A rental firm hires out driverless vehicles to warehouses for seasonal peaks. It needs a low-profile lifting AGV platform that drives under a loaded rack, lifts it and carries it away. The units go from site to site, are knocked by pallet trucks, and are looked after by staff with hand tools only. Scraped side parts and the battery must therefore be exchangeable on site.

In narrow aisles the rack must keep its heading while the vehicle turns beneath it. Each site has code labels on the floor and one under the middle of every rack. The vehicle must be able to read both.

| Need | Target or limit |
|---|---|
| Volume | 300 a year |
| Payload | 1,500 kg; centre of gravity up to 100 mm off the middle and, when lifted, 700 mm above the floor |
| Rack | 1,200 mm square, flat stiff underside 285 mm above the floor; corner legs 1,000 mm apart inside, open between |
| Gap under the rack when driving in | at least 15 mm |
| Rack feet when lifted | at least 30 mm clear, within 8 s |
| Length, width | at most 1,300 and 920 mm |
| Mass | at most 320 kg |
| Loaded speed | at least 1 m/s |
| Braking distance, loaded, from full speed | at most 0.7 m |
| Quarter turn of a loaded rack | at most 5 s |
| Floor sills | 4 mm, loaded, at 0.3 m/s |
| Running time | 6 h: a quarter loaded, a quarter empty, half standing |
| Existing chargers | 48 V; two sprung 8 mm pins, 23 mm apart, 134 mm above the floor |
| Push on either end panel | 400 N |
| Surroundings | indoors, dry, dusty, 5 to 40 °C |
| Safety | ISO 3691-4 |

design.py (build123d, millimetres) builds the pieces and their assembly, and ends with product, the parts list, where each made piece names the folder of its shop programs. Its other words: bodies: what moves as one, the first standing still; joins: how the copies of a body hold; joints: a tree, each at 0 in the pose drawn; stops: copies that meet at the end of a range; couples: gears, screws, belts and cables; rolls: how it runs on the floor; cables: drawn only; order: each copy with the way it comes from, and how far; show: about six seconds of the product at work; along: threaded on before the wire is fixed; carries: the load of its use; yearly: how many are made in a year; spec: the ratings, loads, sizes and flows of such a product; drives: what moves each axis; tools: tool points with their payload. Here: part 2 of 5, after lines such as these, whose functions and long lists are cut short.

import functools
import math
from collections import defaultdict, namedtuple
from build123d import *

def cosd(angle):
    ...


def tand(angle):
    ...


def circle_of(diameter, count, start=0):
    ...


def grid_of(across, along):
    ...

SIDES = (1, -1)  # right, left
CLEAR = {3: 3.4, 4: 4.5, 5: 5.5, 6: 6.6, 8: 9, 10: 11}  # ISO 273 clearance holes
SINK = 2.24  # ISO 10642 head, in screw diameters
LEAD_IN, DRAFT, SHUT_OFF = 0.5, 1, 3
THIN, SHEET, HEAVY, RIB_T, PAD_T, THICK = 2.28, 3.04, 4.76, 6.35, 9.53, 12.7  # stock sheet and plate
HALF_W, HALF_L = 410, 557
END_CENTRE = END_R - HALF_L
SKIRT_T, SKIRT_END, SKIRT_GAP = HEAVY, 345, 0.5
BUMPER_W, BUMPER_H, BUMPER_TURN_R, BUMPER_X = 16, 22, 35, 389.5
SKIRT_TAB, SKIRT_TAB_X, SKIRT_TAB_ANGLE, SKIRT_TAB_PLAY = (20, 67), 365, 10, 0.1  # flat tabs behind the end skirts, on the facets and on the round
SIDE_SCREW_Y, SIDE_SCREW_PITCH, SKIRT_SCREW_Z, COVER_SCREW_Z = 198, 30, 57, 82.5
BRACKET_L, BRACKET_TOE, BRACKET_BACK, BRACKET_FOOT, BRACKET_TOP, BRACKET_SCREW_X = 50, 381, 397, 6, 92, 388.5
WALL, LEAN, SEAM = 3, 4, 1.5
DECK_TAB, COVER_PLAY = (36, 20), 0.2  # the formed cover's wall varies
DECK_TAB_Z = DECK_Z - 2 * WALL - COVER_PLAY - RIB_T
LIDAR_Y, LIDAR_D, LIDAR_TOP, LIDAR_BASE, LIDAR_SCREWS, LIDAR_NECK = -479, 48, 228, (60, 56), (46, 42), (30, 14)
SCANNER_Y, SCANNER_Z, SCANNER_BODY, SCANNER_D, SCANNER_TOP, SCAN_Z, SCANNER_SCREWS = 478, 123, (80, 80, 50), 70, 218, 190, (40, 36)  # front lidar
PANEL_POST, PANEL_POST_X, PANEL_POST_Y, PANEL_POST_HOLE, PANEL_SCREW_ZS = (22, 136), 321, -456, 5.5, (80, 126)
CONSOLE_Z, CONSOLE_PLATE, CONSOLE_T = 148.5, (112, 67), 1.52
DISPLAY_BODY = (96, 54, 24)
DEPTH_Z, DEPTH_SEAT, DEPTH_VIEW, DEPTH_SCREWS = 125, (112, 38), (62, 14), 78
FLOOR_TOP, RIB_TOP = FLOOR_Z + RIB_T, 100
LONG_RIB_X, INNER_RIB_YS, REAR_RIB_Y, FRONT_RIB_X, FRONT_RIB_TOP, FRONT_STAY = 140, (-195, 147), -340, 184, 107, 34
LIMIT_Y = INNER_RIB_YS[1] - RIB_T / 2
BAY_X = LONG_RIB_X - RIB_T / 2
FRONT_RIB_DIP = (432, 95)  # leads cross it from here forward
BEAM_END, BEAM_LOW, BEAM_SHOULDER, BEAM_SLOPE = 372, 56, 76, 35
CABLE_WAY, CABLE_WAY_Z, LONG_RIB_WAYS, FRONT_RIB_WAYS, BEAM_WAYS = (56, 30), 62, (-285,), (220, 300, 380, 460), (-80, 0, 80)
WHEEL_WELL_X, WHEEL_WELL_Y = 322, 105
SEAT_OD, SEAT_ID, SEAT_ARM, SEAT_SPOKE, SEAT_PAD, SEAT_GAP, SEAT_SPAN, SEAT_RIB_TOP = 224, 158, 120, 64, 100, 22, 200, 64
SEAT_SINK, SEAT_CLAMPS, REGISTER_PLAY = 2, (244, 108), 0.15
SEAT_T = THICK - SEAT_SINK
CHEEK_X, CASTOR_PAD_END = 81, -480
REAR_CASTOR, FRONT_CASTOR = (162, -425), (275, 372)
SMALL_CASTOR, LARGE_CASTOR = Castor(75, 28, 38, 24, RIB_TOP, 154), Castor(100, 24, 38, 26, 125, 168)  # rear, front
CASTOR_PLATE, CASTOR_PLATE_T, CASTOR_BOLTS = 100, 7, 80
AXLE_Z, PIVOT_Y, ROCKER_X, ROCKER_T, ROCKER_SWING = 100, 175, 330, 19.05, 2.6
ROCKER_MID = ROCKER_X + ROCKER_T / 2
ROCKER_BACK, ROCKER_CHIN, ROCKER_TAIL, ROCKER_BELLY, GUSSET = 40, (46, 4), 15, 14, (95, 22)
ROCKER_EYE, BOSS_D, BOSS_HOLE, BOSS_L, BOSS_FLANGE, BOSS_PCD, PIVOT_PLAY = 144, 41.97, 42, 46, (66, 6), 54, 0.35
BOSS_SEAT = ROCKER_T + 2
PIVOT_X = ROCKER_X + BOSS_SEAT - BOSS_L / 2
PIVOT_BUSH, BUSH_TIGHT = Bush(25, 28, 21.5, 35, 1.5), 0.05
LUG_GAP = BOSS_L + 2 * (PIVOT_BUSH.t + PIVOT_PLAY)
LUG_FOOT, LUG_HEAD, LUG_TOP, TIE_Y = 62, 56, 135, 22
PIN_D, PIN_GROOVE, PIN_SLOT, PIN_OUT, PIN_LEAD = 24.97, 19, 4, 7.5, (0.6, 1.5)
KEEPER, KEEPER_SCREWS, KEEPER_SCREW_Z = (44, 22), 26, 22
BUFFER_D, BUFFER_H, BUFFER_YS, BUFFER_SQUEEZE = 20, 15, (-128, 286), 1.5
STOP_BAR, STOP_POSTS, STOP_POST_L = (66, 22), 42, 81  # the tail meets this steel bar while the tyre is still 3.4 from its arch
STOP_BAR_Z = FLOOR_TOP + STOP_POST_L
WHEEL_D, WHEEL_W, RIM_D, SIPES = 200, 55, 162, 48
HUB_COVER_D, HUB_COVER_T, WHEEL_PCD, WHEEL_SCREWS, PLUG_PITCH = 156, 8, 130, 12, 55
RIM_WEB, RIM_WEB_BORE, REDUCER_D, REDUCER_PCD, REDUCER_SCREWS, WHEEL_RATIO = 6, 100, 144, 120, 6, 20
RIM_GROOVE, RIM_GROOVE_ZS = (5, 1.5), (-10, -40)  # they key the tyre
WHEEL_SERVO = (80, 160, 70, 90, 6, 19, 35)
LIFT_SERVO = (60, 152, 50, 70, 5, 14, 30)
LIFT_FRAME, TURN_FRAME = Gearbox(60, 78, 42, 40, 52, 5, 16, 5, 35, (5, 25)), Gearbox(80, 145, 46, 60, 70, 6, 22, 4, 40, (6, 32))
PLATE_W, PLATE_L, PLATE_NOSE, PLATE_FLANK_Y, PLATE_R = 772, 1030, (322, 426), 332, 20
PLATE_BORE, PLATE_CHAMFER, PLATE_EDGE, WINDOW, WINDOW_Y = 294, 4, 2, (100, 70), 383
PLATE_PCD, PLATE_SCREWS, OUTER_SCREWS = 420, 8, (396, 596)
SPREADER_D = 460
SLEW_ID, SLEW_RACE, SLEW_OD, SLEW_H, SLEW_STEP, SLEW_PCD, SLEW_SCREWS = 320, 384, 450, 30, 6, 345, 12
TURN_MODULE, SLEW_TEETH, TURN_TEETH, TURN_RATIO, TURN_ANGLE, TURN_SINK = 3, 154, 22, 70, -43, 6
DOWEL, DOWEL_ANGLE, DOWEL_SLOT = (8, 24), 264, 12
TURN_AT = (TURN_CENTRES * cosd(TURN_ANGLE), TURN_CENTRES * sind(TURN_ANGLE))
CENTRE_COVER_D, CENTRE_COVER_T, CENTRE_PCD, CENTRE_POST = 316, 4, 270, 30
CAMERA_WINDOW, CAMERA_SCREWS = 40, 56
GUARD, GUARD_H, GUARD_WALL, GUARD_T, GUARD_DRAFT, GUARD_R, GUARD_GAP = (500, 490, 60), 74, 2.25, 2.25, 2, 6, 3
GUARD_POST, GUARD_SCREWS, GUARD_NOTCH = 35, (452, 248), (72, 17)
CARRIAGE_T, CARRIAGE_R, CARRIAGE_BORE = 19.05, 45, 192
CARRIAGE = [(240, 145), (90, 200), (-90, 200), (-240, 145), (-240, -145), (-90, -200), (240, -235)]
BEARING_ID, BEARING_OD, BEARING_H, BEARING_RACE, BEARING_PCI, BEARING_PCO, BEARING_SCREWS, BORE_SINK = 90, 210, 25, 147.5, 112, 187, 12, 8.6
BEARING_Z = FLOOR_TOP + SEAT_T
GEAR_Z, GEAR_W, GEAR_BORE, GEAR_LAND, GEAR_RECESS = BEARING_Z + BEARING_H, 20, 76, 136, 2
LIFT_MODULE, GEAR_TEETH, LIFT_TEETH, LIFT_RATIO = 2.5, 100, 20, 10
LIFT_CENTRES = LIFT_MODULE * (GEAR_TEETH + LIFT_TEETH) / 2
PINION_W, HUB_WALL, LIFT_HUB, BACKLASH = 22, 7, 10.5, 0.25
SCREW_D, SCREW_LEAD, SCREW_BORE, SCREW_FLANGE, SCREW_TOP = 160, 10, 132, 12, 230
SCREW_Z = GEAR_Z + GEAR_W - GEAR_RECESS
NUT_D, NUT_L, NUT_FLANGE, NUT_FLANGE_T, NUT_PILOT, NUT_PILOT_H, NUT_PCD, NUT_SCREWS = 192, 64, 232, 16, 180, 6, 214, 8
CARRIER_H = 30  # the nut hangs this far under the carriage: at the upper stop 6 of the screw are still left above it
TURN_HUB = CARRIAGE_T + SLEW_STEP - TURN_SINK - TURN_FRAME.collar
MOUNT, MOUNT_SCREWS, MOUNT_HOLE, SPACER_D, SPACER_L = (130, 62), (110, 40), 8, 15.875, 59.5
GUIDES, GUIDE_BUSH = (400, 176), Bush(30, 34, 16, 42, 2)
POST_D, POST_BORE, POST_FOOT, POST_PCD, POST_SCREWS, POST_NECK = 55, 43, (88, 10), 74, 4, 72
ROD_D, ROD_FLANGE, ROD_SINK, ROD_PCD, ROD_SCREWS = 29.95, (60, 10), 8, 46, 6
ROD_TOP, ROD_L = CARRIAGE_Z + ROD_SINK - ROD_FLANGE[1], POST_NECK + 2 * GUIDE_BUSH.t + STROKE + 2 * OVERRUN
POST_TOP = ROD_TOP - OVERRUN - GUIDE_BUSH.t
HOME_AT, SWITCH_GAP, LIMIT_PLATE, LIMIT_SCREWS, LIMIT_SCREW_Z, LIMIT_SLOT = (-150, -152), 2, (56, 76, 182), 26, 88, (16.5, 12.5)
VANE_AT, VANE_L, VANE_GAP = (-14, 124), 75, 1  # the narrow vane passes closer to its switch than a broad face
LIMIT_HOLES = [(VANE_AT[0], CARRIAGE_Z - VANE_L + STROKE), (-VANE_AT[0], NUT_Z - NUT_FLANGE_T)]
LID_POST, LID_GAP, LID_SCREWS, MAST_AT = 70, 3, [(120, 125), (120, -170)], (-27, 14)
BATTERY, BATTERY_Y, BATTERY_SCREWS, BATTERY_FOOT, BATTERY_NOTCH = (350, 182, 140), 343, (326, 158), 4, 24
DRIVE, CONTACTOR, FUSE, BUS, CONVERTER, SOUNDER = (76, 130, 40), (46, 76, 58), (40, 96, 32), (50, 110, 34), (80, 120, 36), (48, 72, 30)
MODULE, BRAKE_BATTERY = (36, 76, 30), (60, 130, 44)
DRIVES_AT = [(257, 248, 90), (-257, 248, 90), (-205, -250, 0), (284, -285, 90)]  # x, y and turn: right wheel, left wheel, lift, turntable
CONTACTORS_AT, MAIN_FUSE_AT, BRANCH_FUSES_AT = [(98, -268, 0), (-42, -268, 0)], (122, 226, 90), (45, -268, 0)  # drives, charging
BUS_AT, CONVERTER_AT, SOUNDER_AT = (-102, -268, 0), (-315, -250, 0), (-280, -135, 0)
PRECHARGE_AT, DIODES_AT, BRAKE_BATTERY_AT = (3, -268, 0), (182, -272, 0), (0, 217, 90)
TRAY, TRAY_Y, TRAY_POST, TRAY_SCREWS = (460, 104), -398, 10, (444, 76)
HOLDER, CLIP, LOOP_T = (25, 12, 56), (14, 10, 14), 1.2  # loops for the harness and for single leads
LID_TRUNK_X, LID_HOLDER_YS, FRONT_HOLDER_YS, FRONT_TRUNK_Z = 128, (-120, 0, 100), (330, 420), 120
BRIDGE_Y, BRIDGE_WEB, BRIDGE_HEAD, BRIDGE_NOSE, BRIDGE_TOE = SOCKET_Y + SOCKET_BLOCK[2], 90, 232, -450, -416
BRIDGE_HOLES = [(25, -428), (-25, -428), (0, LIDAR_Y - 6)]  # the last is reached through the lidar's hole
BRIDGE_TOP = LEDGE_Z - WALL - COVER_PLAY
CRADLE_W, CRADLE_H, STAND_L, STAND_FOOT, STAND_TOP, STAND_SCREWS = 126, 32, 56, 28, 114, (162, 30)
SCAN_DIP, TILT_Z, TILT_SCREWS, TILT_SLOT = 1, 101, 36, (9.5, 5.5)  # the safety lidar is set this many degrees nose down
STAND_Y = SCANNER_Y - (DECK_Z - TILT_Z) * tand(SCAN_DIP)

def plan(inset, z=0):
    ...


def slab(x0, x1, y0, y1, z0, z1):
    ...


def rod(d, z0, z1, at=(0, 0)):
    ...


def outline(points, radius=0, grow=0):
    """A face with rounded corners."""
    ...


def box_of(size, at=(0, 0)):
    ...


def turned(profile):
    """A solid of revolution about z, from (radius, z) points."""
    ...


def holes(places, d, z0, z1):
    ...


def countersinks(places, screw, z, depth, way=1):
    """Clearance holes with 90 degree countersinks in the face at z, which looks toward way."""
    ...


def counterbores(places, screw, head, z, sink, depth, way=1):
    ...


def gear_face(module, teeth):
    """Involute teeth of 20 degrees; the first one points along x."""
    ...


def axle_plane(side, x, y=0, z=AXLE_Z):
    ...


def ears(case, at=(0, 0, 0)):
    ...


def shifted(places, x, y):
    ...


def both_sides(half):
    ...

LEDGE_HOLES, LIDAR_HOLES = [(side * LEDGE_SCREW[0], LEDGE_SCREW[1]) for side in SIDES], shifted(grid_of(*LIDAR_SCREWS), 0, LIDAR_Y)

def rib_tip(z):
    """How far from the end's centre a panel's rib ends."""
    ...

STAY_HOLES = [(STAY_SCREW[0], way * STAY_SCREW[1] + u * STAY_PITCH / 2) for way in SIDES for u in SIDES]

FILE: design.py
def make_button():
    with BuildPart() as part:
        add(turned([(0, -26), (7, -26), (7, -18), (8, -18), (8, 0), (9.5, 0), (9.5, 1), (8.3, 2), (6.8, 2), (6.8, 1), (6.3, 1), (6.3, 2), (0, 2)]))
    return part.part


RELEASE_GUARD = (23, 16, 8)  # outside, inside, height


def make_release_button():
    """A collar stands round it, so that only a fingertip presses it."""
    outside, inside, high = RELEASE_GUARD
    with BuildPart() as part:
        add([make_button(), rod(outside, 0, high) - rod(inside, 0, high)])
        chamfer(part.edges().group_by(Axis.Z)[-1], LEAD_IN)
    return part.part


ISOLATOR_D, ISOLATOR_L, ISOLATOR_NECK = 38, 32, 12


def make_isolator():
    """z = 0 bears on the panel's inside; the key stands out in the recess, and the two shrouded terminals look back."""
    with BuildPart() as part:
        add([rod(ISOLATOR_D, -ISOLATOR_L, 0), rod(22, 0, ISOLATOR_NECK), rod(12, ISOLATOR_NECK, ISOLATOR_NECK + 4)])
        with BuildSketch(Plane.XY.offset(ISOLATOR_NECK + 4)):
            SlotOverall(20, 6, rotation=90)
        extrude(amount=14)
    return part.part


def make_pendant_port():
    with BuildPart() as part:
        add(turned([(0, -24), (9, -24), (9, -14), (11, -14), (11, 0), (13.5, 0), (13.5, 2), (12.5, 3), (10.5, 3), (10.5, 2), (10, 2), (10, 4), (0, 4)]))
    return part.part


def make_display():
    with BuildPart() as part:
        with BuildSketch():
            RectangleRounded(*CONSOLE_PLATE, 5)
        extrude(amount=CONSOLE_T)
        with BuildSketch():
            RectangleRounded(*DISPLAY_BODY[:2], 4)
        extrude(amount=-DISPLAY_BODY[2])
    return part.part


def make_antenna():
    with BuildPart() as part:
        add(slab(-20, 20, -7, 7, -2, 0))
    return part.part


def make_depth_camera():
    with BuildPart() as part:
        with BuildSketch():
            SlotOverall(90, 25)
        extrude(amount=-22)
        add(holes([(u * DEPTH_SCREWS / 2, 0) for u in SIDES], 3, -7, 0) + holes([(-22, 0), (0, 0), (22, 0)], 9, -1, 0), mode=Mode.SUBTRACT)
    return part.part


# ---------------------------------------------------------------- frame

def floor_taps():
    """Tapped holes of the floor plate, by what they hold."""
    cases = [*((DRIVE, at) for at in DRIVES_AT), *((CONTACTOR, at) for at in CONTACTORS_AT), (FUSE, MAIN_FUSE_AT), (FUSE, BRANCH_FUSES_AT), (BUS, BUS_AT), (CONVERTER, CONVERTER_AT),
             (SOUNDER, SOUNDER_AT), (MODULE, PRECHARGE_AT), (MODULE, DIODES_AT), (BRAKE_BATTERY, BRAKE_BATTERY_AT)]
    return {"case": [place for case, at in cases for place in ears(case, at)],
            "stay": [(side * x, y) for side in SIDES for x, y in STAY_HOLES],
            "bracket": [(x, y + u * SIDE_SCREW_PITCH / 2) for x, y in grid_of(2 * BRACKET_SCREW_X, 2 * SIDE_SCREW_Y) for u in SIDES],
            "stand": shifted(grid_of(*STAND_SCREWS), 0, STAND_Y),
            "bridge": BRIDGE_HOLES,
            "lid": [(side * x, y) for side in SIDES for x, y in LID_SCREWS] + [MAST_AT],
            "battery": shifted(grid_of(*BATTERY_SCREWS), 0, BATTERY_Y),
            "mount": shifted(grid_of(*MOUNT_SCREWS), 0, -LIFT_CENTRES),
            "buffer": [(side * ROCKER_MID, y) for side in SIDES for y in BUFFER_YS],
            "stop": [place for side in SIDES for place in shifted(STOP_BAR_HOLES, side * ROCKER_MID, BUFFER_YS[0])]}


STOP_BAR_HOLES = circle_of(STOP_POSTS, 2)
FLOOR_TAPS = floor_taps()
TAP_SIZE = {"case": 4, "stay": 5, "bracket": 5, "stand": 5, "bridge": 5, "lid": 4, "battery": 6, "mount": 6, "buffer": 6, "stop": 8}
POST_FOOT_HOLES = circle_of(POST_PCD, POST_SCREWS, 45)
POST_HOLES = [place for at in grid_of(*GUIDES) for place in shifted(POST_FOOT_HOLES, *at)]
CAMERA_HOLES, FLOOR_CAMERA_HOLES = circle_of(CAMERA_SCREWS, 2), circle_of(CAMERA_SCREWS, 2, 90)
KEEPER_HOLES, CASTOR_HOLES = [(u * KEEPER_SCREWS / 2, KEEPER_SCREW_Z) for u in SIDES], grid_of(CASTOR_BOLTS, CASTOR_BOLTS)
PAD_TRAY_HOLES = [(TRAY_SCREWS[0] / 2 - REAR_CASTOR[0], TRAY_Y + u * TRAY_SCREWS[1] / 2 - REAR_CASTOR[1]) for u in SIDES]
CASTORS = [(side * x, y) for x, y in (REAR_CASTOR, FRONT_CASTOR) for side in SIDES]
CASTOR_SIZES = [size for size in (SMALL_CASTOR, LARGE_CASTOR) for side in SIDES]


def make_floor_plate():
    with BuildPart() as part:
        with BuildSketch():
            add(plan(THIN))
            add([outline(box_of((2 * (HALF_W - SKIRT_T), 2 * SKIRT_END))) + outline(box_of((2 * (BUMPER_X - 4), 2 * HALF_L)))], mode=Mode.INTERSECT)
            with Locations((HALF_W, 0), (-HALF_W, 0)):
                RectangleRounded(2 * (HALF_W - WHEEL_WELL_X), 2 * WHEEL_WELL_Y, 12, mode=Mode.SUBTRACT)
            for at, size in zip(CASTORS, CASTOR_SIZES):
                with Locations(at):
                    Circle(size.well / 2, mode=Mode.SUBTRACT)
            Circle(CAMERA_WINDOW / 2, mode=Mode.SUBTRACT)
            with Locations(*grid_of(*SEAT_CLAMPS)):
                Circle(CLEAR[8] / 2, mode=Mode.SUBTRACT)
            for kind, places in FLOOR_TAPS.items():
                with Locations(*places):
                    Circle(TAP_SIZE[kind] / 2, mode=Mode.SUBTRACT)
        extrude(amount=RIB_T)
        add(countersinks(FLOOR_CAMERA_HOLES, 4, 0, RIB_T, -1), mode=Mode.SUBTRACT)
    return part.part


def rib(points, thickness, ways=()):
    """An upright plate, drawn in its length and its height over the ground, with slots for cables."""
    with BuildPart(mode=Mode.PRIVATE) as part:
        with BuildSketch():
            add(outline(points))
            if ways:
                with Locations(*[(u, CABLE_WAY_Z) for u in ways]):
                    SlotOverall(*CABLE_WAY, mode=Mode.SUBTRACT)
        extrude(amount=thickness)
    return part.part


def upright(start, end, top=RIB_TOP):
    return [(start, FLOOR_TOP), (end, FLOOR_TOP), (end, top), (start, top)]


def make_long_rib():
    """It bridges two of the seat's spokes; the cameras' cables pass under it between them."""
    with BuildPart() as part:
        add(rib(upright(REAR_RIB_Y + RIB_T / 2, PIVOT_Y - THICK / 2), RIB_T, LONG_RIB_WAYS))
        with BuildSketch():
            with Locations((0, FLOOR_TOP)):
                RectangleRounded(SEAT_SPAN, 2 * THICK, 1.5)
        extrude(amount=RIB_T, mode=Mode.SUBTRACT)
    return part.part


LIMIT_PLATE_HOLES = [(u * LIMIT_SCREWS / 2, LIMIT_SCREW_Z) for u in SIDES]


def make_inner_rib():
    """The front one carries the bearing's seat and the limit plate."""
    with BuildPart() as part:
        add(rib(upright(-BAY_X, BAY_X), RIB_T, BEAM_WAYS[::2]))
        add(holes(LIMIT_PLATE_HOLES, 5, 0, RIB_T), mode=Mode.SUBTRACT)
    return part.part


def make_seat_rib():
    """Carries the rear of the bearing's seat, under the lift gear."""
    return rib(upright(-BAY_X, BAY_X, SEAT_RIB_TOP), RIB_T)


def make_panel_post():
    """The wide holes let the panel be set to the cover's window."""
    wide, top = PANEL_POST
    with BuildPart() as part:
        with BuildSketch() as face:
            add(outline(upright(-wide / 2, wide / 2, top)))
            fillet(face.vertices().group_by(Axis.Y)[-1], 6)
            with Locations(*[(0, z) for z in PANEL_SCREW_ZS]):
                Circle(PANEL_POST_HOLE / 2, mode=Mode.SUBTRACT)
        extrude(amount=RIB_T)
    return part.part


def make_skirt_tab():
    """Each end skirt is screwed to four of them."""
    wide, top = SKIRT_TAB
    with BuildPart() as part:
        add(rib(upright(-wide / 2, wide / 2, top), RIB_T))
        add(holes([(0, SKIRT_SCREW_Z)], 5, 0, RIB_T), mode=Mode.SUBTRACT)
    return part.part


def make_rear_rib():
    end = REAR_CASTOR[0] + CHEEK_X + 12
    return rib(upright(-end, end), RIB_T)


def make_cheek():
    return rib(upright(CASTOR_PAD_END + 6, REAR_RIB_Y - RIB_T / 2), RIB_T)


def make_front_rib():
    """Its nose rises behind the front panel's ribs, backs them and carries the low deck."""
    start, top, (dip, low) = PIVOT_Y + THICK / 2, DECK_TAB_Z, FRONT_RIB_DIP
    nose = lambda z: (math.sqrt((rib_tip(z) - 1) ** 2 - (FRONT_RIB_X + RIB_T / 2) ** 2) - END_CENTRE, z)
    stay = nose(FLOOR_TOP)[0] - FRONT_STAY
    return rib([(start, FLOOR_TOP), nose(FLOOR_TOP), nose(top), (stay, top), (stay, low), (dip, low), (dip - 4, FRONT_RIB_TOP), (FRONT_HOLDER_YS[0] - HOLDER[1], FRONT_RIB_TOP), (start, RIB_TOP)],
               RIB_T, FRONT_RIB_WAYS)


def make_deck_tab():
    """The origin is the deck's screw; it is turned over for the left side."""
    long, wide = DECK_TAB
    with BuildPart() as part:
        with BuildSketch():
            with Locations(((long - wide) / 2, 0)):
                RectangleRounded(long, wide, 3)
            Circle(4 / 2, mode=Mode.SUBTRACT)
        extrude(amount=RIB_T)
    return part.part


def make_cross_beam():
    """Its ends pass under the rockers; the inner lugs stand against its shoulders."""
    lug = PIVOT_X - LUG_GAP / 2 - THICK
    half = [(BEAM_END, FLOOR_TOP), (BEAM_END, BEAM_LOW), (lug, BEAM_LOW), (lug, BEAM_SHOULDER), (lug - BEAM_SLOPE, RIB_TOP)]
    return rib(both_sides(half), THICK, BEAM_WAYS)


def make_pivot_lug():
    """Straddles the cross beam; the origin is the pin's axis."""
    with BuildPart() as part:
        with BuildSketch() as face:
            add(outline([(-LUG_FOOT / 2, FLOOR_TOP - AXLE_Z), (LUG_FOOT / 2, FLOOR_TOP - AXLE_Z), (LUG_HEAD / 2, LUG_TOP - AXLE_Z), (-LUG_HEAD / 2, LUG_TOP - AXLE_Z)]))
            fillet(face.vertices().group_by(Axis.Y)[-1], 10)
            with Locations((0, FLOOR_TOP - AXLE_Z)):
                Rectangle(THICK + 0.4, 2 * (BEAM_LOW - FLOOR_TOP), mode=Mode.SUBTRACT)
            Circle(PIVOT_BUSH.bore / 2, mode=Mode.SUBTRACT)
            with Locations(*KEEPER_HOLES):
                Circle(5 / 2, mode=Mode.SUBTRACT)
        extrude(amount=THICK)
    return part.part


def make_lug_tie():
    """A pair of them boxes the feet of two lugs, against side forces at the wheel."""
    return rib(upright(-LUG_GAP / 2, LUG_GAP / 2, BEAM_LOW), THICK)


def make_castor_pad():
    """The origin is the swivel axis; it is turned over for the left side."""
    x, y = CHEEK_X + RIB_T / 2 + 6, REAR_CASTOR[1]
    with BuildPart() as part:
        with BuildSketch():
            add(outline([(-x, CASTOR_PAD_END - y), (x, CASTOR_PAD_END - y), (x, REAR_RIB_Y + RIB_T / 2 - y), (-x, REAR_RIB_Y + RIB_T / 2 - y)], 4))
            with Locations(*CASTOR_HOLES):
                Circle(8 / 2, mode=Mode.SUBTRACT)
            with Locations(*PAD_TRAY_HOLES):
                Circle(4 / 2, mode=Mode.SUBTRACT)
        extrude(amount=PAD_T)
    return part.part


BEARING_HOLES = circle_of(BEARING_PCO, BEARING_SCREWS, 15)


def make_bearing_seat():
    """The lift's one datum: registers for the bearing and the four guide posts, milled in the welded frame. The cameras' cables leave through its gap."""
    with BuildPart() as part:
        with BuildSketch():
            Circle(SEAT_OD / 2)
            for reach, align in ((LIMIT_Y, Align.MIN), (SEAT_OD / 2, Align.MAX)):
                Rectangle(SEAT_ARM, reach, align=(Align.CENTER, align))
            for at in grid_of(*GUIDES)[:2]:
                SlotCenterPoint((0, 0), at, SEAT_SPOKE)
            with Locations(*grid_of(*GUIDES)):
                Circle(SEAT_PAD / 2)
                Circle(POST_BORE / 2, mode=Mode.SUBTRACT)
            Circle(SEAT_ID / 2, mode=Mode.SUBTRACT)
            Rectangle(BAY_X, SEAT_GAP, align=(Align.MAX, Align.CENTER), mode=Mode.SUBTRACT)
            for places, d in ((BEARING_HOLES + POST_HOLES, 8), (grid_of(*SEAT_CLAMPS), CLEAR[8])):
                with Locations(*places):
                    Circle(d / 2, mode=Mode.SUBTRACT)
        extrude(amount=THICK)
        add([rod(BEARING_OD + REGISTER_PLAY, SEAT_T, THICK), *holes(grid_of(*GUIDES), POST_FOOT[0], SEAT_T, THICK)], mode=Mode.SUBTRACT)
    return part.part


# ---------------------------------------------------------------- running gear

MOTOR_HOLES, REDUCER_HOLES = circle_of(WHEEL_SERVO[3], 4, 45), circle_of(REDUCER_PCD, REDUCER_SCREWS)
WHEEL_HOLES = circle_of(WHEEL_PCD, WHEEL_SCREWS)
JACK_HOLES, BOSS_HOLES = circle_of(WHEEL_PCD, 4, 15), circle_of(BOSS_PCD, 4, 45)


def make_rocker_plate():
    """The origin is the axle, x points forward. Wheel down, its tail meets a buffer. Wheel up, its belly squeezes the other buffer until its tail lies against the stop bar."""
    stop = lambda y: FLOOR_TOP + BUFFER_H - AXLE_Z + (abs(y - PIVOT_Y) + BUFFER_D / 2) * tand(ROCKER_SWING)
    under_bar = lambda y: (y, (STOP_BAR_Z - AXLE_Z) / cosd(ROCKER_SWING) - (PIVOT_Y - y) * tand(ROCKER_SWING))
    (tail, belly), castor, (throat, chin), pad = BUFFER_YS, FRONT_CASTOR[1], ROCKER_CHIN, LARGE_CASTOR.height - AXLE_Z
    end, low, crown = castor + CASTOR_PLATE / 2, stop(belly) - BUFFER_SQUEEZE, pad + THICK + GUSSET[1]
    points = [(tail - ROCKER_TAIL, stop(tail)), (belly - 2 * ROCKER_BELLY, stop(tail)), (belly - ROCKER_BELLY, low), (belly + ROCKER_BELLY, low), (castor - throat, chin), (castor, chin), (end, pad - 6),
              (end, pad + THICK + 6), (castor + THICK, crown), (castor - throat, crown), (belly - 2 * ROCKER_BELLY, ROCKER_BACK), (0, ROCKER_BACK), under_bar(tail + 2 * ROCKER_TAIL), under_bar(tail - ROCKER_TAIL)]
    with BuildPart() as part:
        with BuildSketch():
            add(outline(points, 6))
            Circle(ROCKER_EYE / 2)
            Circle(WHEEL_SERVO[2] / 2, mode=Mode.SUBTRACT)  # H7: centres the motor from one side and the reducer from the other
            with Locations((PIVOT_Y, 0)):
                Circle(BOSS_HOLE / 2, mode=Mode.SUBTRACT)
            with Locations(*MOTOR_HOLES, *shifted(BOSS_HOLES, PIVOT_Y, 0)):
                Circle(6 / 2, mode=Mode.SUBTRACT)
            with Locations(*REDUCER_HOLES):
                Circle(CLEAR[8] / 2, mode=Mode.SUBTRACT)
        extrude(amount=ROCKER_T)
    return part.part


def make_rocker_boss():
    """z = 0 is its outer end. Spigot and flange set it square to the rocker, from the inside."""
    r, b, (flange, t), seat = BOSS_D / 2, PIVOT_BUSH.outside / 2, BOSS_FLANGE, BOSS_SEAT
    with BuildPart() as part:
        add(turned([(b + 1, 0), (r - 1, 0), (r, 1), (r, seat), (flange / 2, seat), (flange / 2, seat + t), (r, seat + t), (r, BOSS_L - 1), (r - 1, BOSS_L), (b + 1, BOSS_L), (b, BOSS_L - 1), (b, 1)]))
        add(holes(BOSS_HOLES, CLEAR[6], seat, seat + t), mode=Mode.SUBTRACT)
    return part.part


def make_rocker_pad():
    """The origin is the castor's swivel axis."""
    with BuildPart() as part:
        with BuildSketch():
            RectangleRounded(2 * (ROCKER_X - FRONT_CASTOR[0]), CASTOR_PLATE + 4, 4)
            with Locations(*CASTOR_HOLES):
                Circle(8 / 2, mode=Mode.SUBTRACT)
        extrude(amount=THICK)
    return part.part


def make_rocker_gusset():
    with BuildPart() as part:
        long, high = GUSSET
        extrude(outline([(0, 0), (0, high), (-20, high), (-long, 6), (-long, 0)]), THICK)
    return part.part


PIN_L = LUG_GAP + 2 * THICK + PIN_OUT + 2
PIN = [(0, 0), (PIN_D / 2 - PIN_LEAD[0], 0), (PIN_D / 2, PIN_LEAD[1]), *[(r / 2, PIN_L - PIN_OUT + z) for r, z in ((PIN_D, 0), (PIN_GROOVE, 0), (PIN_GROOVE, PIN_SLOT), (PIN_D, PIN_SLOT))],
       (PIN_D / 2, PIN_L - LEAD_IN), (PIN_D / 2 - LEAD_IN, PIN_L), (0, PIN_L)]


def make_pivot_pin():
    with BuildPart() as part:
        add(turned(PIN))
    return part.part


def make_keeper():
    with BuildPart() as part:
        with BuildSketch():
            with Locations((0, PIN_GROOVE / 2 + 0.3 + KEEPER[1] / 2)):
                RectangleRounded(*KEEPER, 3)
            with Locations(*KEEPER_HOLES):
                Circle(CLEAR[5] / 2, mode=Mode.SUBTRACT)
        extrude(amount=SHEET)
    return part.part


def make_bush(size):
    with BuildPart() as part:
        b, r, end = size.bore / 2, (size.outside + BUSH_TIGHT) / 2, size.t - size.length
        add(turned([(b, end), (r - 0.3, end), (r, end + 0.6), (r, 0), (size.flange / 2, 0), (size.flange / 2, size.t), (b + LEAD_IN, size.t), (b, size.t - LEAD_IN)]))
    return part.part


def make_buffer():
    with BuildPart() as part:
        add([rod(BUFFER_D, 0, BUFFER_H), rod(6, -6, 0)])
    return part.part


def make_stop_post():
    with BuildPart() as part:
        with BuildSketch():
            Circle(SPACER_D / 2)
            Circle(CLEAR[8] / 2, mode=Mode.SUBTRACT)
        extrude(amount=STOP_POST_L)
    return part.part


def make_stop_bar():
    """Bridges the rocker's tail. It stands beside the arch's foot, so that both rise together if the floor plate gives."""
    with BuildPart() as part:
        with BuildSketch():
            RectangleRounded(*STOP_BAR, 4)
            with Locations(*STOP_BAR_HOLES):
                Circle(CLEAR[8] / 2, mode=Mode.SUBTRACT)
        extrude(amount=THICK)
    return part.part


def make_castor_plate(size):
    """The origin is on the ground, under the swivel axis."""
    with BuildPart() as part:
        with BuildSketch(Plane.XY.offset(size.height)):
            RectangleRounded(CASTOR_PLATE, CASTOR_PLATE, 10)
            with Locations(*CASTOR_HOLES):
                Circle(CLEAR[8] / 2, mode=Mode.SUBTRACT)
        extrude(amount=-CASTOR_PLATE_T)
        add(turned([(r, size.height - down) for r, down in ((0, 7), (24, 7), (24, 11), (27, 13.5), (24, 16), (24, 18), (0, 18))]))
    return part.part


def make_castor_fork(size):
    head, foot = size.height - 21, size.d / 2 - 13.5
    with BuildPart() as part:
        add(turned([(r, size.height - down) for r, down in ((0, 22), (38, 22), (38, 7.2), (24.1, 7.2), (24.1, 10.95), (27.15, 13.5), (24.1, 16.05), (24.1, 18.2), (0, 18.2))]))
        with BuildSketch(Plane.YZ):
            add(outline([(28, head), (-36, head), (-size.trail - 16, foot), (-size.trail + 16, foot)]))
        extrude(amount=(size.track - size.tread) / 2 - 0.5, both=True)
        add(axle_plane(1, 0, -size.trail, size.d / 2) * rod(15.1, -20, 20), mode=Mode.SUBTRACT)
    return part.part


def make_castor_wheels(size):
    with BuildPart() as part:
        for side in SIDES:
            add(axle_plane(side, size.track / 2, -size.trail, size.d / 2) * rod(size.d, -size.tread / 2, size.tread / 2))
        fillet(part.edges().filter_by(GeomType.CIRCLE), 4)
        add(axle_plane(1, 0, -size.trail, size.d / 2) * rod(15, -size.track / 2, size.track / 2))
    return part.part


def keyed(d, z0, z1, play=0):
    """A motor's shaft end with its key, or the bore for it."""
    key = 6 if d > 17 else 5
    return rod(d + play, z0, z1) + slab(0, d / 2 + key * 0.4 + play, -(key + play) / 2, (key + play) / 2, z0, z1)


def servo_plugs(length):
    """Where the power plug and the encoder's stand, behind the flange."""
    return -0.55 * length, 16 - length


def servo_case(flange, length, pilot, pcd, screw, shaft, _):
    """The flange's face is z = 0. Stator, brake and encoder follow each other inside; the plugs look along y."""
    corner = pcd / 2 * cosd(45)
    with BuildPart(mode=Mode.PRIVATE) as part:
        with BuildSketch():
            RectangleRounded(flange, flange, 5)
        extrude(amount=-length)
        with BuildSketch(Plane.XY.offset(-8)):
            with GridLocations(2 * corner + 10, 2 * corner + 10, 2, 2):
                RectangleRounded(screw * 2 + 10, screw * 2 + 10, screw)
        extrude(amount=-length, mode=Mode.SUBTRACT)
        add(rod(pilot - 0.02, 0, 3))
        add([slab(-10, 10, flange / 2, flange / 2 + 14, z - 11, z + 11) for z in servo_plugs(length)])
        add([rod(shaft + 0.1, 10 - length, 3), rod(0.58 * flange + 1, -0.6 * length, -14)], mode=Mode.SUBTRACT)
        add(holes(circle_of(pcd, 4, 45), CLEAR[screw], -8, 0), mode=Mode.SUBTRACT)
    return part.part


def servo_rotor(flange, length, pilot, pcd, screw, shaft, reach):
    with BuildPart(mode=Mode.PRIVATE) as part:
        add([rod(shaft, 11 - length, 8), rod(0.58 * flange, 0.3 - 0.6 * length, -14.3), keyed(shaft, 8, reach)])
    return part.part


def make_wheel_motor():
    return servo_case(*WHEEL_SERVO)


def make_wheel_motor_rotor():
    return servo_rotor(*WHEEL_SERVO)


REDUCER_L = HALF_W - HUB_COVER_T - RIM_WEB - ROCKER_X - ROCKER_T


def make_reducer_spindle():
    """z = 0 lies on the rocker."""
    with BuildPart() as part:
        add(turned([(16.1, -11), (WHEEL_SERVO[2] / 2 - 0.01, -11), (WHEEL_SERVO[2] / 2 - 0.01, 0), (68, 0), (68, 12),
                    (52, 12), (52, 20), (56, 24), (52, 28), (52, 42), (16.1, 42), (16.1, 20.2), (20.2, 20.2), (20.2, 13.8), (16.1, 13.8)]))
        add(holes(REDUCER_HOLES, 8, 0, 12), mode=Mode.SUBTRACT)
    return part.part

def make_reducer_input():
    with BuildPart() as part:
        add([rod(32, -10, 42), rod(40, 14, 20)])
        add(keyed(WHEEL_SERVO[5], -10, WHEEL_SERVO[6] - ROCKER_T + 2, 0.04), mode=Mode.SUBTRACT)
    return part.part


def make_reducer_housing():
    with BuildPart() as part:
        r = REDUCER_D / 2 - 0.03
        add(turned([(0, REDUCER_L), (r - 1, REDUCER_L), (r, REDUCER_L - 1), (r, 13), (52.1, 13), (52.1, 19.95), (56.15, 24), (52.1, 28.05), (52.1, 43), (0, 43)]))
        add(holes(WHEEL_HOLES, 5, REDUCER_L - 14, REDUCER_L) + holes(PLUG_HOLES, 4, REDUCER_L - 2, REDUCER_L), mode=Mode.SUBTRACT)
    return part.part


# Wheel pieces have z = 0 in the wheel's outer face
HUB_COVER_SEAT = HUB_COVER_D + 0.4
TYRE_SEAT = [(RIM_D / 2, 0), *[(RIM_D / 2 - deep * RIM_GROOVE[1], z - far * RIM_GROOVE[0]) for z in RIM_GROOVE_ZS for deep, far in ((0, 0), (1, 0), (1, 1), (0, 1))], (RIM_D / 2, -WHEEL_W)]
RIM = [*TYRE_SEAT, (REDUCER_D / 2 + 1, -WHEEL_W), (REDUCER_D / 2, 1 - WHEEL_W), (REDUCER_D / 2, -HUB_COVER_T - RIM_WEB), (RIM_WEB_BORE / 2, -HUB_COVER_T - RIM_WEB),
       (RIM_WEB_BORE / 2, -HUB_COVER_T), (HUB_COVER_SEAT / 2, -HUB_COVER_T), (HUB_COVER_SEAT / 2, -LEAD_IN), (HUB_COVER_SEAT / 2 + LEAD_IN, 0)]
HUB_COVER = [(0, -HUB_COVER_T), (HUB_COVER_D / 2 - 1, -HUB_COVER_T), (HUB_COVER_D / 2, 1 - HUB_COVER_T), (HUB_COVER_D / 2, -LEAD_IN), (HUB_COVER_D / 2 - LEAD_IN, 0), (0, 0)]
PLUG_HOLES = circle_of(PLUG_PITCH, 2)
COUNTERBORE, HEAD_SINK = 9.5, 5.5  # for M5 cap screws


def make_rim():
    with BuildPart() as part:
        add(turned(RIM))
        add(holes(WHEEL_HOLES, CLEAR[5], -HUB_COVER_T - RIM_WEB, -HUB_COVER_T), mode=Mode.SUBTRACT)
    return part.part


def make_tyre():
    with BuildPart() as part:
        with BuildSketch(Plane.XZ) as section:
            r, crown = WHEEL_D / 2, WHEEL_W / 2 * tand(1)
            Polygon(*TYRE_SEAT, (r - crown, -WHEEL_W), (r, -WHEEL_W / 2), (r - crown, 0), align=None)
            fillet([v for v in section.vertices() if RIM_D / 2 + 1 < v.X < r - 0.1], 4)
        revolve(axis=Axis.Z)
        for z, start in ((0, 0), (-WHEEL_W, 180 / SIPES)):  # sipes, staggered from shoulder to shoulder
            sipe = Solid.make_cone(1, 1.5, 20, Plane((r + 0.5, 0, z + (-20 if z == 0 else 20)), z_dir=(0, 0, 1 if z == 0 else -1)))
            add([sipe.rotate(Axis.Z, start + 360 * k / SIPES) for k in range(SIPES)], mode=Mode.SUBTRACT)
    return part.part


def make_hub_cover():
    with BuildPart() as part:
        add(turned(HUB_COVER))
        add(counterbores(WHEEL_HOLES, 5, COUNTERBORE, 0, HEAD_SINK, HUB_COVER_T), mode=Mode.SUBTRACT)
        add(holes(JACK_HOLES, 4, -HUB_COVER_T, 0) + holes(PLUG_HOLES, 6, -HUB_COVER_T, 0), mode=Mode.SUBTRACT)  # M4 for jacking screws; M6 over the reducer's grease ports
    return part.part


# ---------------------------------------------------------------- lift

GEAR_HOLES, NUT_HOLES, SLEW_HOLES = circle_of(BEARING_PCI, BEARING_SCREWS), circle_of(NUT_PCD, NUT_SCREWS, 22.5), circle_of(SLEW_PCD, SLEW_SCREWS, 9)
CENTRE_HOLES, PLATE_HOLES, DOWEL_HOLES, ROD_HOLES = circle_of(CENTRE_PCD, 4), circle_of(PLATE_PCD, PLATE_SCREWS), circle_of(SLEW_PCD, 2, DOWEL_ANGLE), circle_of(ROD_PCD, ROD_SCREWS)
LIFT_BOX_HOLES, TURN_BOX_HOLES, SERVO_HOLES = (circle_of(pcd, 4, 45) for pcd in (LIFT_FRAME.pcd, TURN_FRAME.pcd, LIFT_SERVO[3]))


def race(r, z, size, gap=0):
    """The V of a bearing's track, from below upward."""
    return [(r + gap, z - size), (r + gap + size, z), (r + gap, z + size)]


def make_lift_bearing_outer_ring():
    r, outer = BEARING_RACE / 2, BEARING_OD / 2 - 0.02
    with BuildPart() as part:
        add(turned([(r + 0.1, 0), *race(r, BEARING_H / 2, 7, 0.1), (r + 0.1, BEARING_H), (outer, BEARING_H), (outer, LEAD_IN), (outer - LEAD_IN, 0)]))
        add(counterbores(BEARING_HOLES, 8, 14, BEARING_H, BORE_SINK, BEARING_H), mode=Mode.SUBTRACT)
    return part.part


def make_lift_bearing_inner_ring():
    r = BEARING_RACE / 2
    with BuildPart() as part:
        add(turned([(r, 0), *race(r, BEARING_H / 2, 7), (r, BEARING_H), (BEARING_ID / 2 + 1, BEARING_H), (BEARING_ID / 2, BEARING_H - 1), (BEARING_ID / 2, 0)]))
        add(holes(GEAR_HOLES, 8, 0, BEARING_H), mode=Mode.SUBTRACT)
    return part.part


GEAR_TIP, GEAR_SPIGOT = LIFT_MODULE * (GEAR_TEETH + 2) / 2, (BEARING_ID - 0.04, 4)
GEAR = [*[(r, z - GEAR_SPIGOT[1]) for r, z in ((GEAR_BORE / 2, 0), (GEAR_SPIGOT[0] / 2 - LEAD_IN, 0), (GEAR_SPIGOT[0] / 2, LEAD_IN))], (GEAR_SPIGOT[0] / 2, 0), (GEAR_LAND / 2, 0), (GEAR_LAND / 2 + 1, 1),
        (GEAR_TIP, 1), (GEAR_TIP, GEAR_W), (SCREW_D / 2 + LEAD_IN, GEAR_W), (SCREW_D / 2, GEAR_W - LEAD_IN), (SCREW_D / 2, GEAR_W - GEAR_RECESS), (GEAR_BORE / 2, GEAR_W - GEAR_RECESS)]


def make_lift_gear():
    """A spigot centres it in the bearing, and its recess centres the screw."""
    with BuildPart() as part:
        add(turned([(r + (r == GEAR_TIP), z) for r, z in GEAR]))
        extrude(gear_face(LIFT_MODULE, GEAR_TEETH), GEAR_W, both=True, mode=Mode.INTERSECT)
        add(holes(GEAR_HOLES, CLEAR[8], 0, GEAR_W), mode=Mode.SUBTRACT)
    return part.part


def keyway_to(box):
    """The hub's keyway, from the axis, to DIN 6885."""
    return (box.shaft + box.key[0]) / 2 - 0.2


def pinion(module, teeth, hub, box):
    """z = 0 is the hub's end, which is drawn against the collar of the gearbox's shaft."""
    r, long = box.shaft / 2, hub + PINION_W
    with BuildPart(mode=Mode.PRIVATE) as part:
        extrude(Pos(0, 0, hub) * gear_face(module, teeth), PINION_W)
        add(turned([(0, 0), (r + HUB_WALL - LEAD_IN, 0), (r + HUB_WALL, LEAD_IN), (r + HUB_WALL, hub), (0, hub)]))
        add(turned([(0, 0), (r + LEAD_IN, 0), (r, LEAD_IN), (r, long - LEAD_IN), (r + LEAD_IN, long), (0, long)]), mode=Mode.SUBTRACT)
        add(slab(0, keyway_to(box), -box.key[0] / 2, box.key[0] / 2, 0, long), mode=Mode.SUBTRACT)
    return part.part


def make_lift_pinion():
    return pinion(LIFT_MODULE, LIFT_TEETH, LIFT_HUB, LIFT_FRAME)


def make_turn_pinion():
    return pinion(TURN_MODULE, TURN_TEETH, TURN_HUB, TURN_FRAME)


def make_ball_screw():
    r, top = SCREW_D / 2 - 0.02, SCREW_TOP - SCREW_Z
    with BuildPart() as part:
        add(turned([(GEAR_BORE / 2, 0), (r - 0.8, 0), (r, 0.8), (r, top - 2), (r - 2, top), (SCREW_BORE / 2, top), (SCREW_BORE / 2, SCREW_FLANGE), (GEAR_BORE / 2, SCREW_FLANGE)]))
        add(holes(GEAR_HOLES, CLEAR[8], 0, SCREW_FLANGE), mode=Mode.SUBTRACT)
    return part.part


def make_ball_nut():
    """z = 0 is the flange's face, under the carrier."""
    bore, pilot = SCREW_D / 2 + 0.1, NUT_PILOT / 2 - 0.03
    with BuildPart() as part:
        add(turned([(bore, -NUT_L), (NUT_D / 2, -NUT_L), (NUT_D / 2, -NUT_FLANGE_T), (NUT_FLANGE / 2, -NUT_FLANGE_T), (NUT_FLANGE / 2, 0), (pilot, 0),
                    (pilot, NUT_PILOT_H - 1), (pilot - 1, NUT_PILOT_H), (bore, NUT_PILOT_H)]))
        add(holes(NUT_HOLES, 8, -NUT_FLANGE_T, 0), mode=Mode.SUBTRACT)
    return part.part


CARRIER_SPIGOT = CARRIAGE_BORE - 0.06


def make_nut_carrier():
    """Its bore centres the nut, and its spigot lies in the carriage."""
    b, r, top = NUT_PILOT / 2, CARRIER_SPIGOT / 2, CARRIER_H + NUT_PILOT_H
    with BuildPart() as part:
        add(turned([(b + LEAD_IN, 0), (NUT_FLANGE / 2, 0), (NUT_FLANGE / 2, CARRIER_H), (r, CARRIER_H), (r, top - 1), (r - 1, top), (b, top), (b, LEAD_IN)]))
        add(holes(NUT_HOLES, CLEAR[8], 0, CARRIER_H), mode=Mode.SUBTRACT)
    return part.part


def input_plane(box):
    """A gearbox's motor flange, looking into the gearbox; the motor's plugs look along the gearbox's y."""
    return Plane((box.input, 0, box.width / 2 - box.height), (0, 0, 1), (-1, 0, 0))


def make_gearbox(box):
    """The output face is z = 0, with its shaft along z."""
    half, motor, neck = box.width / 2, input_plane(box), box.width - box.height
    with BuildPart() as part:
        add([rod(box.width - 0.5, neck, 0), rod(box.pilot - 0.03, 0, 3), slab(-half, box.input, -half, half, -box.height, neck)])
        add([rod(box.shaft + 6.1, half - box.height, 3), rod(box.shaft + 14.2, -13.1, -7.9), *holes(circle_of(box.pcd, 4, 45), box.screw, -BOX_TAP, 0)], mode=Mode.SUBTRACT)
        add([motor * shape for shape in (rod(LIFT_SERVO[2], 0, 4), rod(26.1, 0, 56), rod(32.2, 19.9, 25.1), *holes(SERVO_HOLES, 5, 0, BOX_TAP))], mode=Mode.SUBTRACT)
    return part.part


BOX_TAP, SHAFT_TAP = 13, 14


def key_place(box):
    return Plane(((box.shaft - box.key[0] - 1) / 2, 0, (box.collar + box.end) / 2), (0, 0, 1), (1, 0, 0)).location


def make_gearbox_output(box):
    with BuildPart() as part:
        add([rod(box.shaft + 6, box.width / 2 - box.height + 13.1, box.collar), rod(box.shaft + 14, -13, -8), rod(box.shaft - 0.02, box.collar, box.end)])
        chamfer(part.edges().group_by(Axis.Z)[-1], LEAD_IN)
        add([rod(box.screw, box.end - SHAFT_TAP, box.end), key_place(box) * make_key(box)], mode=Mode.SUBTRACT)
    return part.part


def make_gearbox_input():
    with BuildPart() as part:
        add([rod(26, 6, 55), rod(32, 20, 25)])
        add(keyed(LIFT_SERVO[5], 6, LIFT_SERVO[6] + 2, 0.04), mode=Mode.SUBTRACT)
    return part.part


def make_key(box):
    wide, long = box.key
    with BuildPart(mode=Mode.PRIVATE) as part:
        with BuildSketch():
            SlotOverall(long, wide)
        extrude(amount=wide)
    return part.part


def make_gearbox_mount():
    """z = 0 is its underside. The wide screw holes let the backlash be set."""
    with BuildPart() as part:
        with BuildSketch():
            RectangleRounded(*MOUNT, 6)
            Circle(LIFT_FRAME.pilot / 2, mode=Mode.SUBTRACT)
            with Locations(*grid_of(*MOUNT_SCREWS)):
                Circle(MOUNT_HOLE / 2, mode=Mode.SUBTRACT)
        extrude(amount=THICK)
        add(counterbores(LIFT_BOX_HOLES, 5, COUNTERBORE, 0, HEAD_SINK, THICK, -1), mode=Mode.SUBTRACT)
    return part.part


def make_mount_spacer():
    with BuildPart() as part:
        add([rod(SPACER_D, 0, SPACER_L)])
        add(rod(CLEAR[6], 0, SPACER_L), mode=Mode.SUBTRACT)
    return part.part


POST_L, POST_SPIGOT = POST_TOP - BEARING_Z, POST_FOOT[0] - REGISTER_PLAY


def make_guide_post():
    """Its foot lies in a register of the bearing's seat."""
    r, b, foot, high, room = POST_D / 2, GUIDE_BUSH.outside / 2, POST_SPIGOT / 2, POST_FOOT[1], POST_L - POST_NECK
    with BuildPart() as part:
        add(turned([(POST_BORE / 2, 0), (foot - LEAD_IN, 0), (foot, LEAD_IN), (foot, high), (r, high), (r, POST_L - 1), (r - 1, POST_L),
                    (b + 1, POST_L), (b, POST_L - 1), (b, room + 1), (b + 1, room), (POST_BORE / 2, room)]))
        add(holes(POST_FOOT_HOLES, CLEAR[8], 0, high), mode=Mode.SUBTRACT)
    return part.part


ROD_TAP, ROD_SPIGOT = 20, ROD_FLANGE[0] - 0.04


def make_guide_rod():
    """z = 0 is its lower end. Its flange is bolted into a register of the carriage, and takes the moment of a load that stands off centre."""
    r, flange, top = ROD_D / 2, ROD_SPIGOT / 2, ROD_L + ROD_FLANGE[1]
    with BuildPart() as part:
        add(turned([(0, 0), (r - 1, 0), (r, 1), (r, ROD_L), (flange, ROD_L), (flange, top - LEAD_IN), (flange - LEAD_IN, top), (0, top)]))
        add([rod(10, 0, ROD_TAP), *holes(ROD_HOLES, 8, ROD_L, top)], mode=Mode.SUBTRACT)
    return part.part


CENTRE_TAP, GUARD_HOLES = 10, grid_of(*GUARD_SCREWS)
TURN_HOLES, FLANGE_HOLES = shifted(TURN_BOX_HOLES, *TURN_AT), [place for at in grid_of(*GUIDES) for place in shifted(ROD_HOLES, *at)]
TURN_STEPS = [(TURN_FRAME.width + 2, TURN_SINK), (TURN_FRAME.pilot, TURN_SINK + 4), (TURN_FRAME.shaft + 2 * HUB_WALL + 4, CARRIAGE_T)]  # diameter and depth, from below


def make_carriage():
    """The turntable's gearbox is sunk into it, so that its shaft reaches through the pinion's teeth."""
    with BuildPart() as part:
        with BuildSketch():
            add(outline(CARRIAGE, CARRIAGE_R))
            Circle(CARRIAGE_BORE / 2, mode=Mode.SUBTRACT)
            for places, d in ((NUT_HOLES, CLEAR[8]), (TURN_HOLES, CLEAR[6]), (SLEW_HOLES, 8), (DOWEL_HOLES, DOWEL[0]), ([HOME_AT], 12), ([VANE_AT], 5)):
                with Locations(*places):
                    Circle(d / 2, mode=Mode.SUBTRACT)
        extrude(amount=CARRIAGE_T)
        add([rod(d, 0, deep, TURN_AT) for d, deep in TURN_STEPS] + holes(grid_of(*GUIDES), ROD_FLANGE[0], 0, ROD_SINK), mode=Mode.SUBTRACT)
        add(holes(CENTRE_HOLES + GUARD_HOLES, 4, CARRIAGE_T - CENTRE_TAP, CARRIAGE_T), mode=Mode.SUBTRACT)
        add(countersinks(FLANGE_HOLES, 8, CARRIAGE_T, CARRIAGE_T), mode=Mode.SUBTRACT)
    return part.part


def make_slewing_ring_inner():
    """The dowel on the pinion's side sets it in a hole, the other in a radial slot."""
    r, z, wide, deep = SLEW_RACE / 2, (SLEW_H + SLEW_STEP) / 2, DOWEL[0] + 0.02, DOWEL[1] / 2 + 2
    with BuildPart() as part:
        add(turned([(r, 0), *race(r, z, 6), (r, SLEW_H), (SLEW_ID / 2, SLEW_H), (SLEW_ID / 2, 0)]))
        add(counterbores(SLEW_HOLES, 8, 14, SLEW_H, BORE_SINK, SLEW_H) + holes(DOWEL_HOLES[:1], wide, 0, deep), mode=Mode.SUBTRACT)
        with BuildSketch():
            with Locations(DOWEL_HOLES[1]):
                SlotOverall(DOWEL_SLOT, wide, rotation=DOWEL_ANGLE)
        extrude(amount=deep, mode=Mode.SUBTRACT)
    return part.part


def make_slewing_ring_outer():
    r, z, top = SLEW_RACE / 2, (SLEW_H + SLEW_STEP) / 2, SLEW_H + SLEW_STEP
    with BuildPart() as part:
        extrude(Pos(0, 0, SLEW_STEP) * gear_face(TURN_MODULE, SLEW_TEETH), PINION_W)
        add(rod(SLEW_OD, SLEW_STEP, top))
        add(turned([(0, 0), (r + 0.1, 0), *race(r, z, 6, 0.1), (r + 0.1, top), (0, top)]), mode=Mode.SUBTRACT)
        add([*holes(PLATE_HOLES, 10, top - 20, top), rod(14, SLEW_STEP, SLEW_STEP + 5, HOME_AT)], mode=Mode.SUBTRACT)  # the home switch finds this pocket
    return part.part


def guard_body(depth):
    """The room inside the guard, depth under its outer face."""
    wide, long, corner = GUARD
    with BuildPart(mode=Mode.PRIVATE) as body:
        with BuildSketch(Plane.XY.offset(depth)):
            RectangleRounded(wide - 2 * depth, long - 2 * depth, corner - depth)
        extrude(amount=GUARD_H + 10, taper=-GUARD_DRAFT)
        fillet(body.edges().group_by(Axis.Z)[0], GUARD_R - depth)
    return body.part


GUARD_WINDOW = SPREADER_D + 2 * GUARD_GAP


def make_ring_guard():
    """A hood, drawn upside down. It closes round the spreader, over the turntable's teeth, and its skirt fills the covers' opening over the whole stroke."""
    wide, deep = GUARD_NOTCH
    with BuildPart() as part:
        add(guard_body(0))
        add(Pos(0, 0, GUARD_T - GUARD_WALL) * guard_body(GUARD_WALL), mode=Mode.SUBTRACT)
        split(bisect_by=Plane.XY.offset(GUARD_H), keep=Keep.BOTTOM)
        add(slab(-wide / 2, wide / 2, -GUARD[1], 0, GUARD_H - deep, GUARD_H), mode=Mode.SUBTRACT)  # for the lift's motor
        add([rod(GUARD_WINDOW, 0, GUARD_T + 1), *holes(GUARD_HOLES, CLEAR[5], 0, GUARD_T + 1)], mode=Mode.SUBTRACT)
    return part.part


def make_gear_lid():
    """One half of the lid that keeps hands and cables out of the lift's teeth; it is turned over for the left side."""
    with BuildPart() as part:
        with BuildSketch():
            add(outline([(0.5, INNER_RIB_YS[0]), (LONG_RIB_X, INNER_RIB_YS[0]), (LONG_RIB_X, LIMIT_Y - RIB_T), (0.5, LIMIT_Y - RIB_T)], 3))
            Circle(NUT_D / 2 + LID_GAP, mode=Mode.SUBTRACT)
            with Locations((0, -LIFT_CENTRES)):
                RectangleRounded(MOUNT[0] + 2 * LID_GAP, MOUNT[1] + 2 * LID_GAP, 6, mode=Mode.SUBTRACT)
            with Locations(*LID_SCREWS):
                Circle(CLEAR[4] / 2, mode=Mode.SUBTRACT)
        extrude(amount=THIN)
    return part.part


def make_limit_plate():
    """Drawn in x and its height over the ground. The slots let each switch be set by 2 either way."""
    w, low, high = LIMIT_PLATE
    with BuildPart() as part:
        with BuildSketch():
            add(outline(box_of((w, high - low), (0, (low + high) / 2)), 4))
            with Locations(*LIMIT_HOLES):
                SlotOverall(*LIMIT_SLOT, rotation=90, mode=Mode.SUBTRACT)
            with Locations(*LIMIT_PLATE_HOLES):
                Circle(CLEAR[5] / 2, mode=Mode.SUBTRACT)
        extrude(amount=SHEET)
    return part.part


SWITCH_L, SWITCH_THREAD = 60, 55


def make_proximity_switch():
    """Its sensing face is z = 0."""
    with BuildPart() as part:
        add([rod(12, -SWITCH_THREAD, 0), rod(9, -SWITCH_L, 0)])
    return part.part


# ---------------------------------------------------------------- plate

def make_lift_plate():
    """Its four outer holes are tapped M10 for eye bolts, ISO 3266, which lift the plate or the whole robot; in use, screws plug them."""
    (nx, ny), w = PLATE_NOSE, PLATE_W / 2
    with BuildPart() as part:
        with BuildSketch() as face:
            with BuildLine():
                for end in SIDES:
                    ThreePointArc((-end * nx, end * ny), (0, end * PLATE_L / 2), (end * nx, end * ny))
                    Polyline((end * nx, end * ny), (end * w, end * PLATE_FLANK_Y), (end * w, -end * PLATE_FLANK_Y), (end * nx, -end * ny))
            make_face()
            fillet(face.vertices(), PLATE_R)
            with Locations((0, WINDOW_Y)):
                RectangleRounded(*WINDOW, 3, mode=Mode.SUBTRACT)
        extrude(amount=THICK)
        chamfer(part.faces().sort_by(Axis.Z)[-1].outer_wire().edges(), PLATE_EDGE)
        r = PLATE_BORE / 2
        add(turned([(0, 0), (r, 0), (r, THICK - PLATE_CHAMFER), (r + PLATE_CHAMFER, THICK), (0, THICK)]), mode=Mode.SUBTRACT)
        add(countersinks(PLATE_HOLES, 10, THICK, THICK), mode=Mode.SUBTRACT)
        with Locations(*[(*at, THICK) for at in grid_of(*OUTER_SCREWS)]):
            CounterSinkHole(10 / 2, SINK * 10 / 2, counter_sink_angle=90)
    return part.part


def make_spreader():
    """Stands the plate clear of the ring guard."""
    with BuildPart() as part:
        with BuildSketch():
            Circle(SPREADER_D / 2)
            Circle(PLATE_BORE / 2, mode=Mode.SUBTRACT)
            with Locations(*PLATE_HOLES):
                Circle(CLEAR[10] / 2, mode=Mode.SUBTRACT)
        extrude(amount=RIB_T)
    return part.part


def make_centre_cover():
    with BuildPart() as part:
        with BuildSketch():
            Circle(CENTRE_COVER_D / 2)
            Circle(CAMERA_WINDOW / 2, mode=Mode.SUBTRACT)
        extrude(amount=CENTRE_COVER_T)
        add(countersinks(CENTRE_HOLES + CAMERA_HOLES, 4, CENTRE_COVER_T, CENTRE_COVER_T), mode=Mode.SUBTRACT)
    return part.part


# ---------------------------------------------------------------- sensors and electrics

def make_code_camera():
    """Looks along -z, through a ring of lamps; its lens of 110 degrees sees 100 mm of the floor."""
    with BuildPart() as part:
        with BuildSketch():
            SlotOverall(CAMERA_SCREWS + 12, 16)
        extrude(amount=8)
        add(rod(44, 0, 28))
        add([*holes(CAMERA_HOLES, 4, 0, 8), rod(36, 0, 1), rod(14, 0, 4)], mode=Mode.SUBTRACT)
    return part.part


def make_rear_lidar():
    """z = 0 is the underside of its flange, which lies flush in the ledge."""
    r, top = LIDAR_D / 2, LIDAR_TOP - BRIDGE_TOP
    with BuildPart() as part:
        with BuildSketch():
            RectangleRounded(*LIDAR_BASE, 8)
        extrude(amount=WALL)
        add(turned([(0, -LIDAR_NECK[1]), (LIDAR_NECK[0] / 2, -LIDAR_NECK[1]), (LIDAR_NECK[0] / 2, 0), (r, 0), (r, top - 1), (r - 1, top), (r - 4, top), (r - 5, top - 1), (0, top - 1)]))
        add(countersinks(grid_of(*LIDAR_SCREWS), 3, WALL, WALL), mode=Mode.SUBTRACT)
    return part.part


def make_front_lidar():
    """It scans at SCAN_Z and dips to 160 at the end of its longest field, 40 under the top of the lying test piece of ISO 3691-4."""
    r, top, scan, (wide, long, high) = SCANNER_D / 2, SCANNER_TOP - SCANNER_Z, SCAN_Z - SCANNER_Z, SCANNER_BODY
    with BuildPart() as part:
        with BuildSketch():
            RectangleRounded(wide, long, 10)
        extrude(amount=high)
        add(turned([(0, high), (r, high), (r, scan - 7), (r - 2, scan - 5), (r - 2, top - 8), (r, top - 6), (r, top - 2), (r - 2, top), (0, top)]))
        add(holes(grid_of(*SCANNER_SCREWS), 4, 0, 9), mode=Mode.SUBTRACT)
    return part.part


def folded(points, thickness):
    """A strip's section along a line of corners, with an inner radius of one thickness."""
    with BuildSketch(mode=Mode.PRIVATE) as section:
        with BuildLine():
            FilletPolyline(*points, radius=1.5 * thickness)
        trace(line_width=thickness)
    return section.sketch


BRIDGE_WINDOW, BRIDGE_WINDOW_Z = (46, 50), 120  # the socket's studs and lugs stand clear in it


def make_lidar_bridge():
    """Carries the rear lidar and the ledge, and backs the socket."""
    top, y, half, relief = BRIDGE_TOP, BRIDGE_Y + HEAVY / 2, BRIDGE_WEB / 2, BRIDGE_Y + 3 * HEAVY
    with BuildPart() as part:
        with BuildSketch(Plane.YZ):
            add(folded([(BRIDGE_TOE, FLOOR_TOP + HEAVY / 2), (y, FLOOR_TOP + HEAVY / 2), (y, top - HEAVY / 2), (BRIDGE_NOSE, top - HEAVY / 2)], HEAVY))
        extrude(amount=half, both=True)
        with BuildSketch(Plane.XY.offset(top)):
            for side in SIDES:  # wings, with a relief beside the bend
                add(outline([(side * x, v) for x, v in ((half, relief), (half + 6, relief), (half + 6, BRIDGE_Y), (BRIDGE_HEAD / 2, BRIDGE_Y), (BRIDGE_HEAD / 2, BRIDGE_Y + 24), (half, BRIDGE_NOSE))]))
        extrude(amount=-HEAVY)
        with BuildSketch(Plane.XZ.offset(-BRIDGE_Y)):
            with Locations((0, BRIDGE_WINDOW_Z)):
                RectangleRounded(*BRIDGE_WINDOW, 8)
        extrude(amount=-HEAVY, mode=Mode.SUBTRACT)
        for places, d in (([(0, LIDAR_Y)], LIDAR_NECK[0] + 2), (LIDAR_HOLES, 3), (LEDGE_HOLES, 4)):
            add(holes(places, d, top - HEAVY, top), mode=Mode.SUBTRACT)
        add(holes(BRIDGE_HOLES, CLEAR[6], FLOOR_TOP, FLOOR_TOP + HEAVY), mode=Mode.SUBTRACT)  # wide, to set it against the socket
    return part.part


STAND_HOLES, TILT_HOLES = [(STAND_SCREWS[0] / 2, u * STAND_SCREWS[1] / 2) for u in SIDES], circle_of(TILT_SCREWS, 2)


def make_lidar_stand():
    """One of two angles. The cradle is clamped in their four upright slots, which set the lidar's pitch and roll against a target."""
    x = (CRADLE_W + THIN) / 2
    with BuildPart() as part:
        with BuildSketch(Plane.XZ):
            add(folded([(x + STAND_FOOT, FLOOR_TOP + THIN / 2), (x, FLOOR_TOP + THIN / 2), (x, STAND_TOP)], THIN))
        extrude(amount=STAND_L / 2, both=True)
        with BuildSketch(axle_plane(1, x, 0, TILT_Z)):
            with Locations(*TILT_HOLES):
                SlotOverall(*TILT_SLOT, rotation=90)
        extrude(amount=THIN, both=True, mode=Mode.SUBTRACT)
        add(holes(STAND_HOLES, CLEAR[6], FLOOR_TOP, FLOOR_TOP + THIN), mode=Mode.SUBTRACT)  # wide, to set it against the cradle
    return part.part
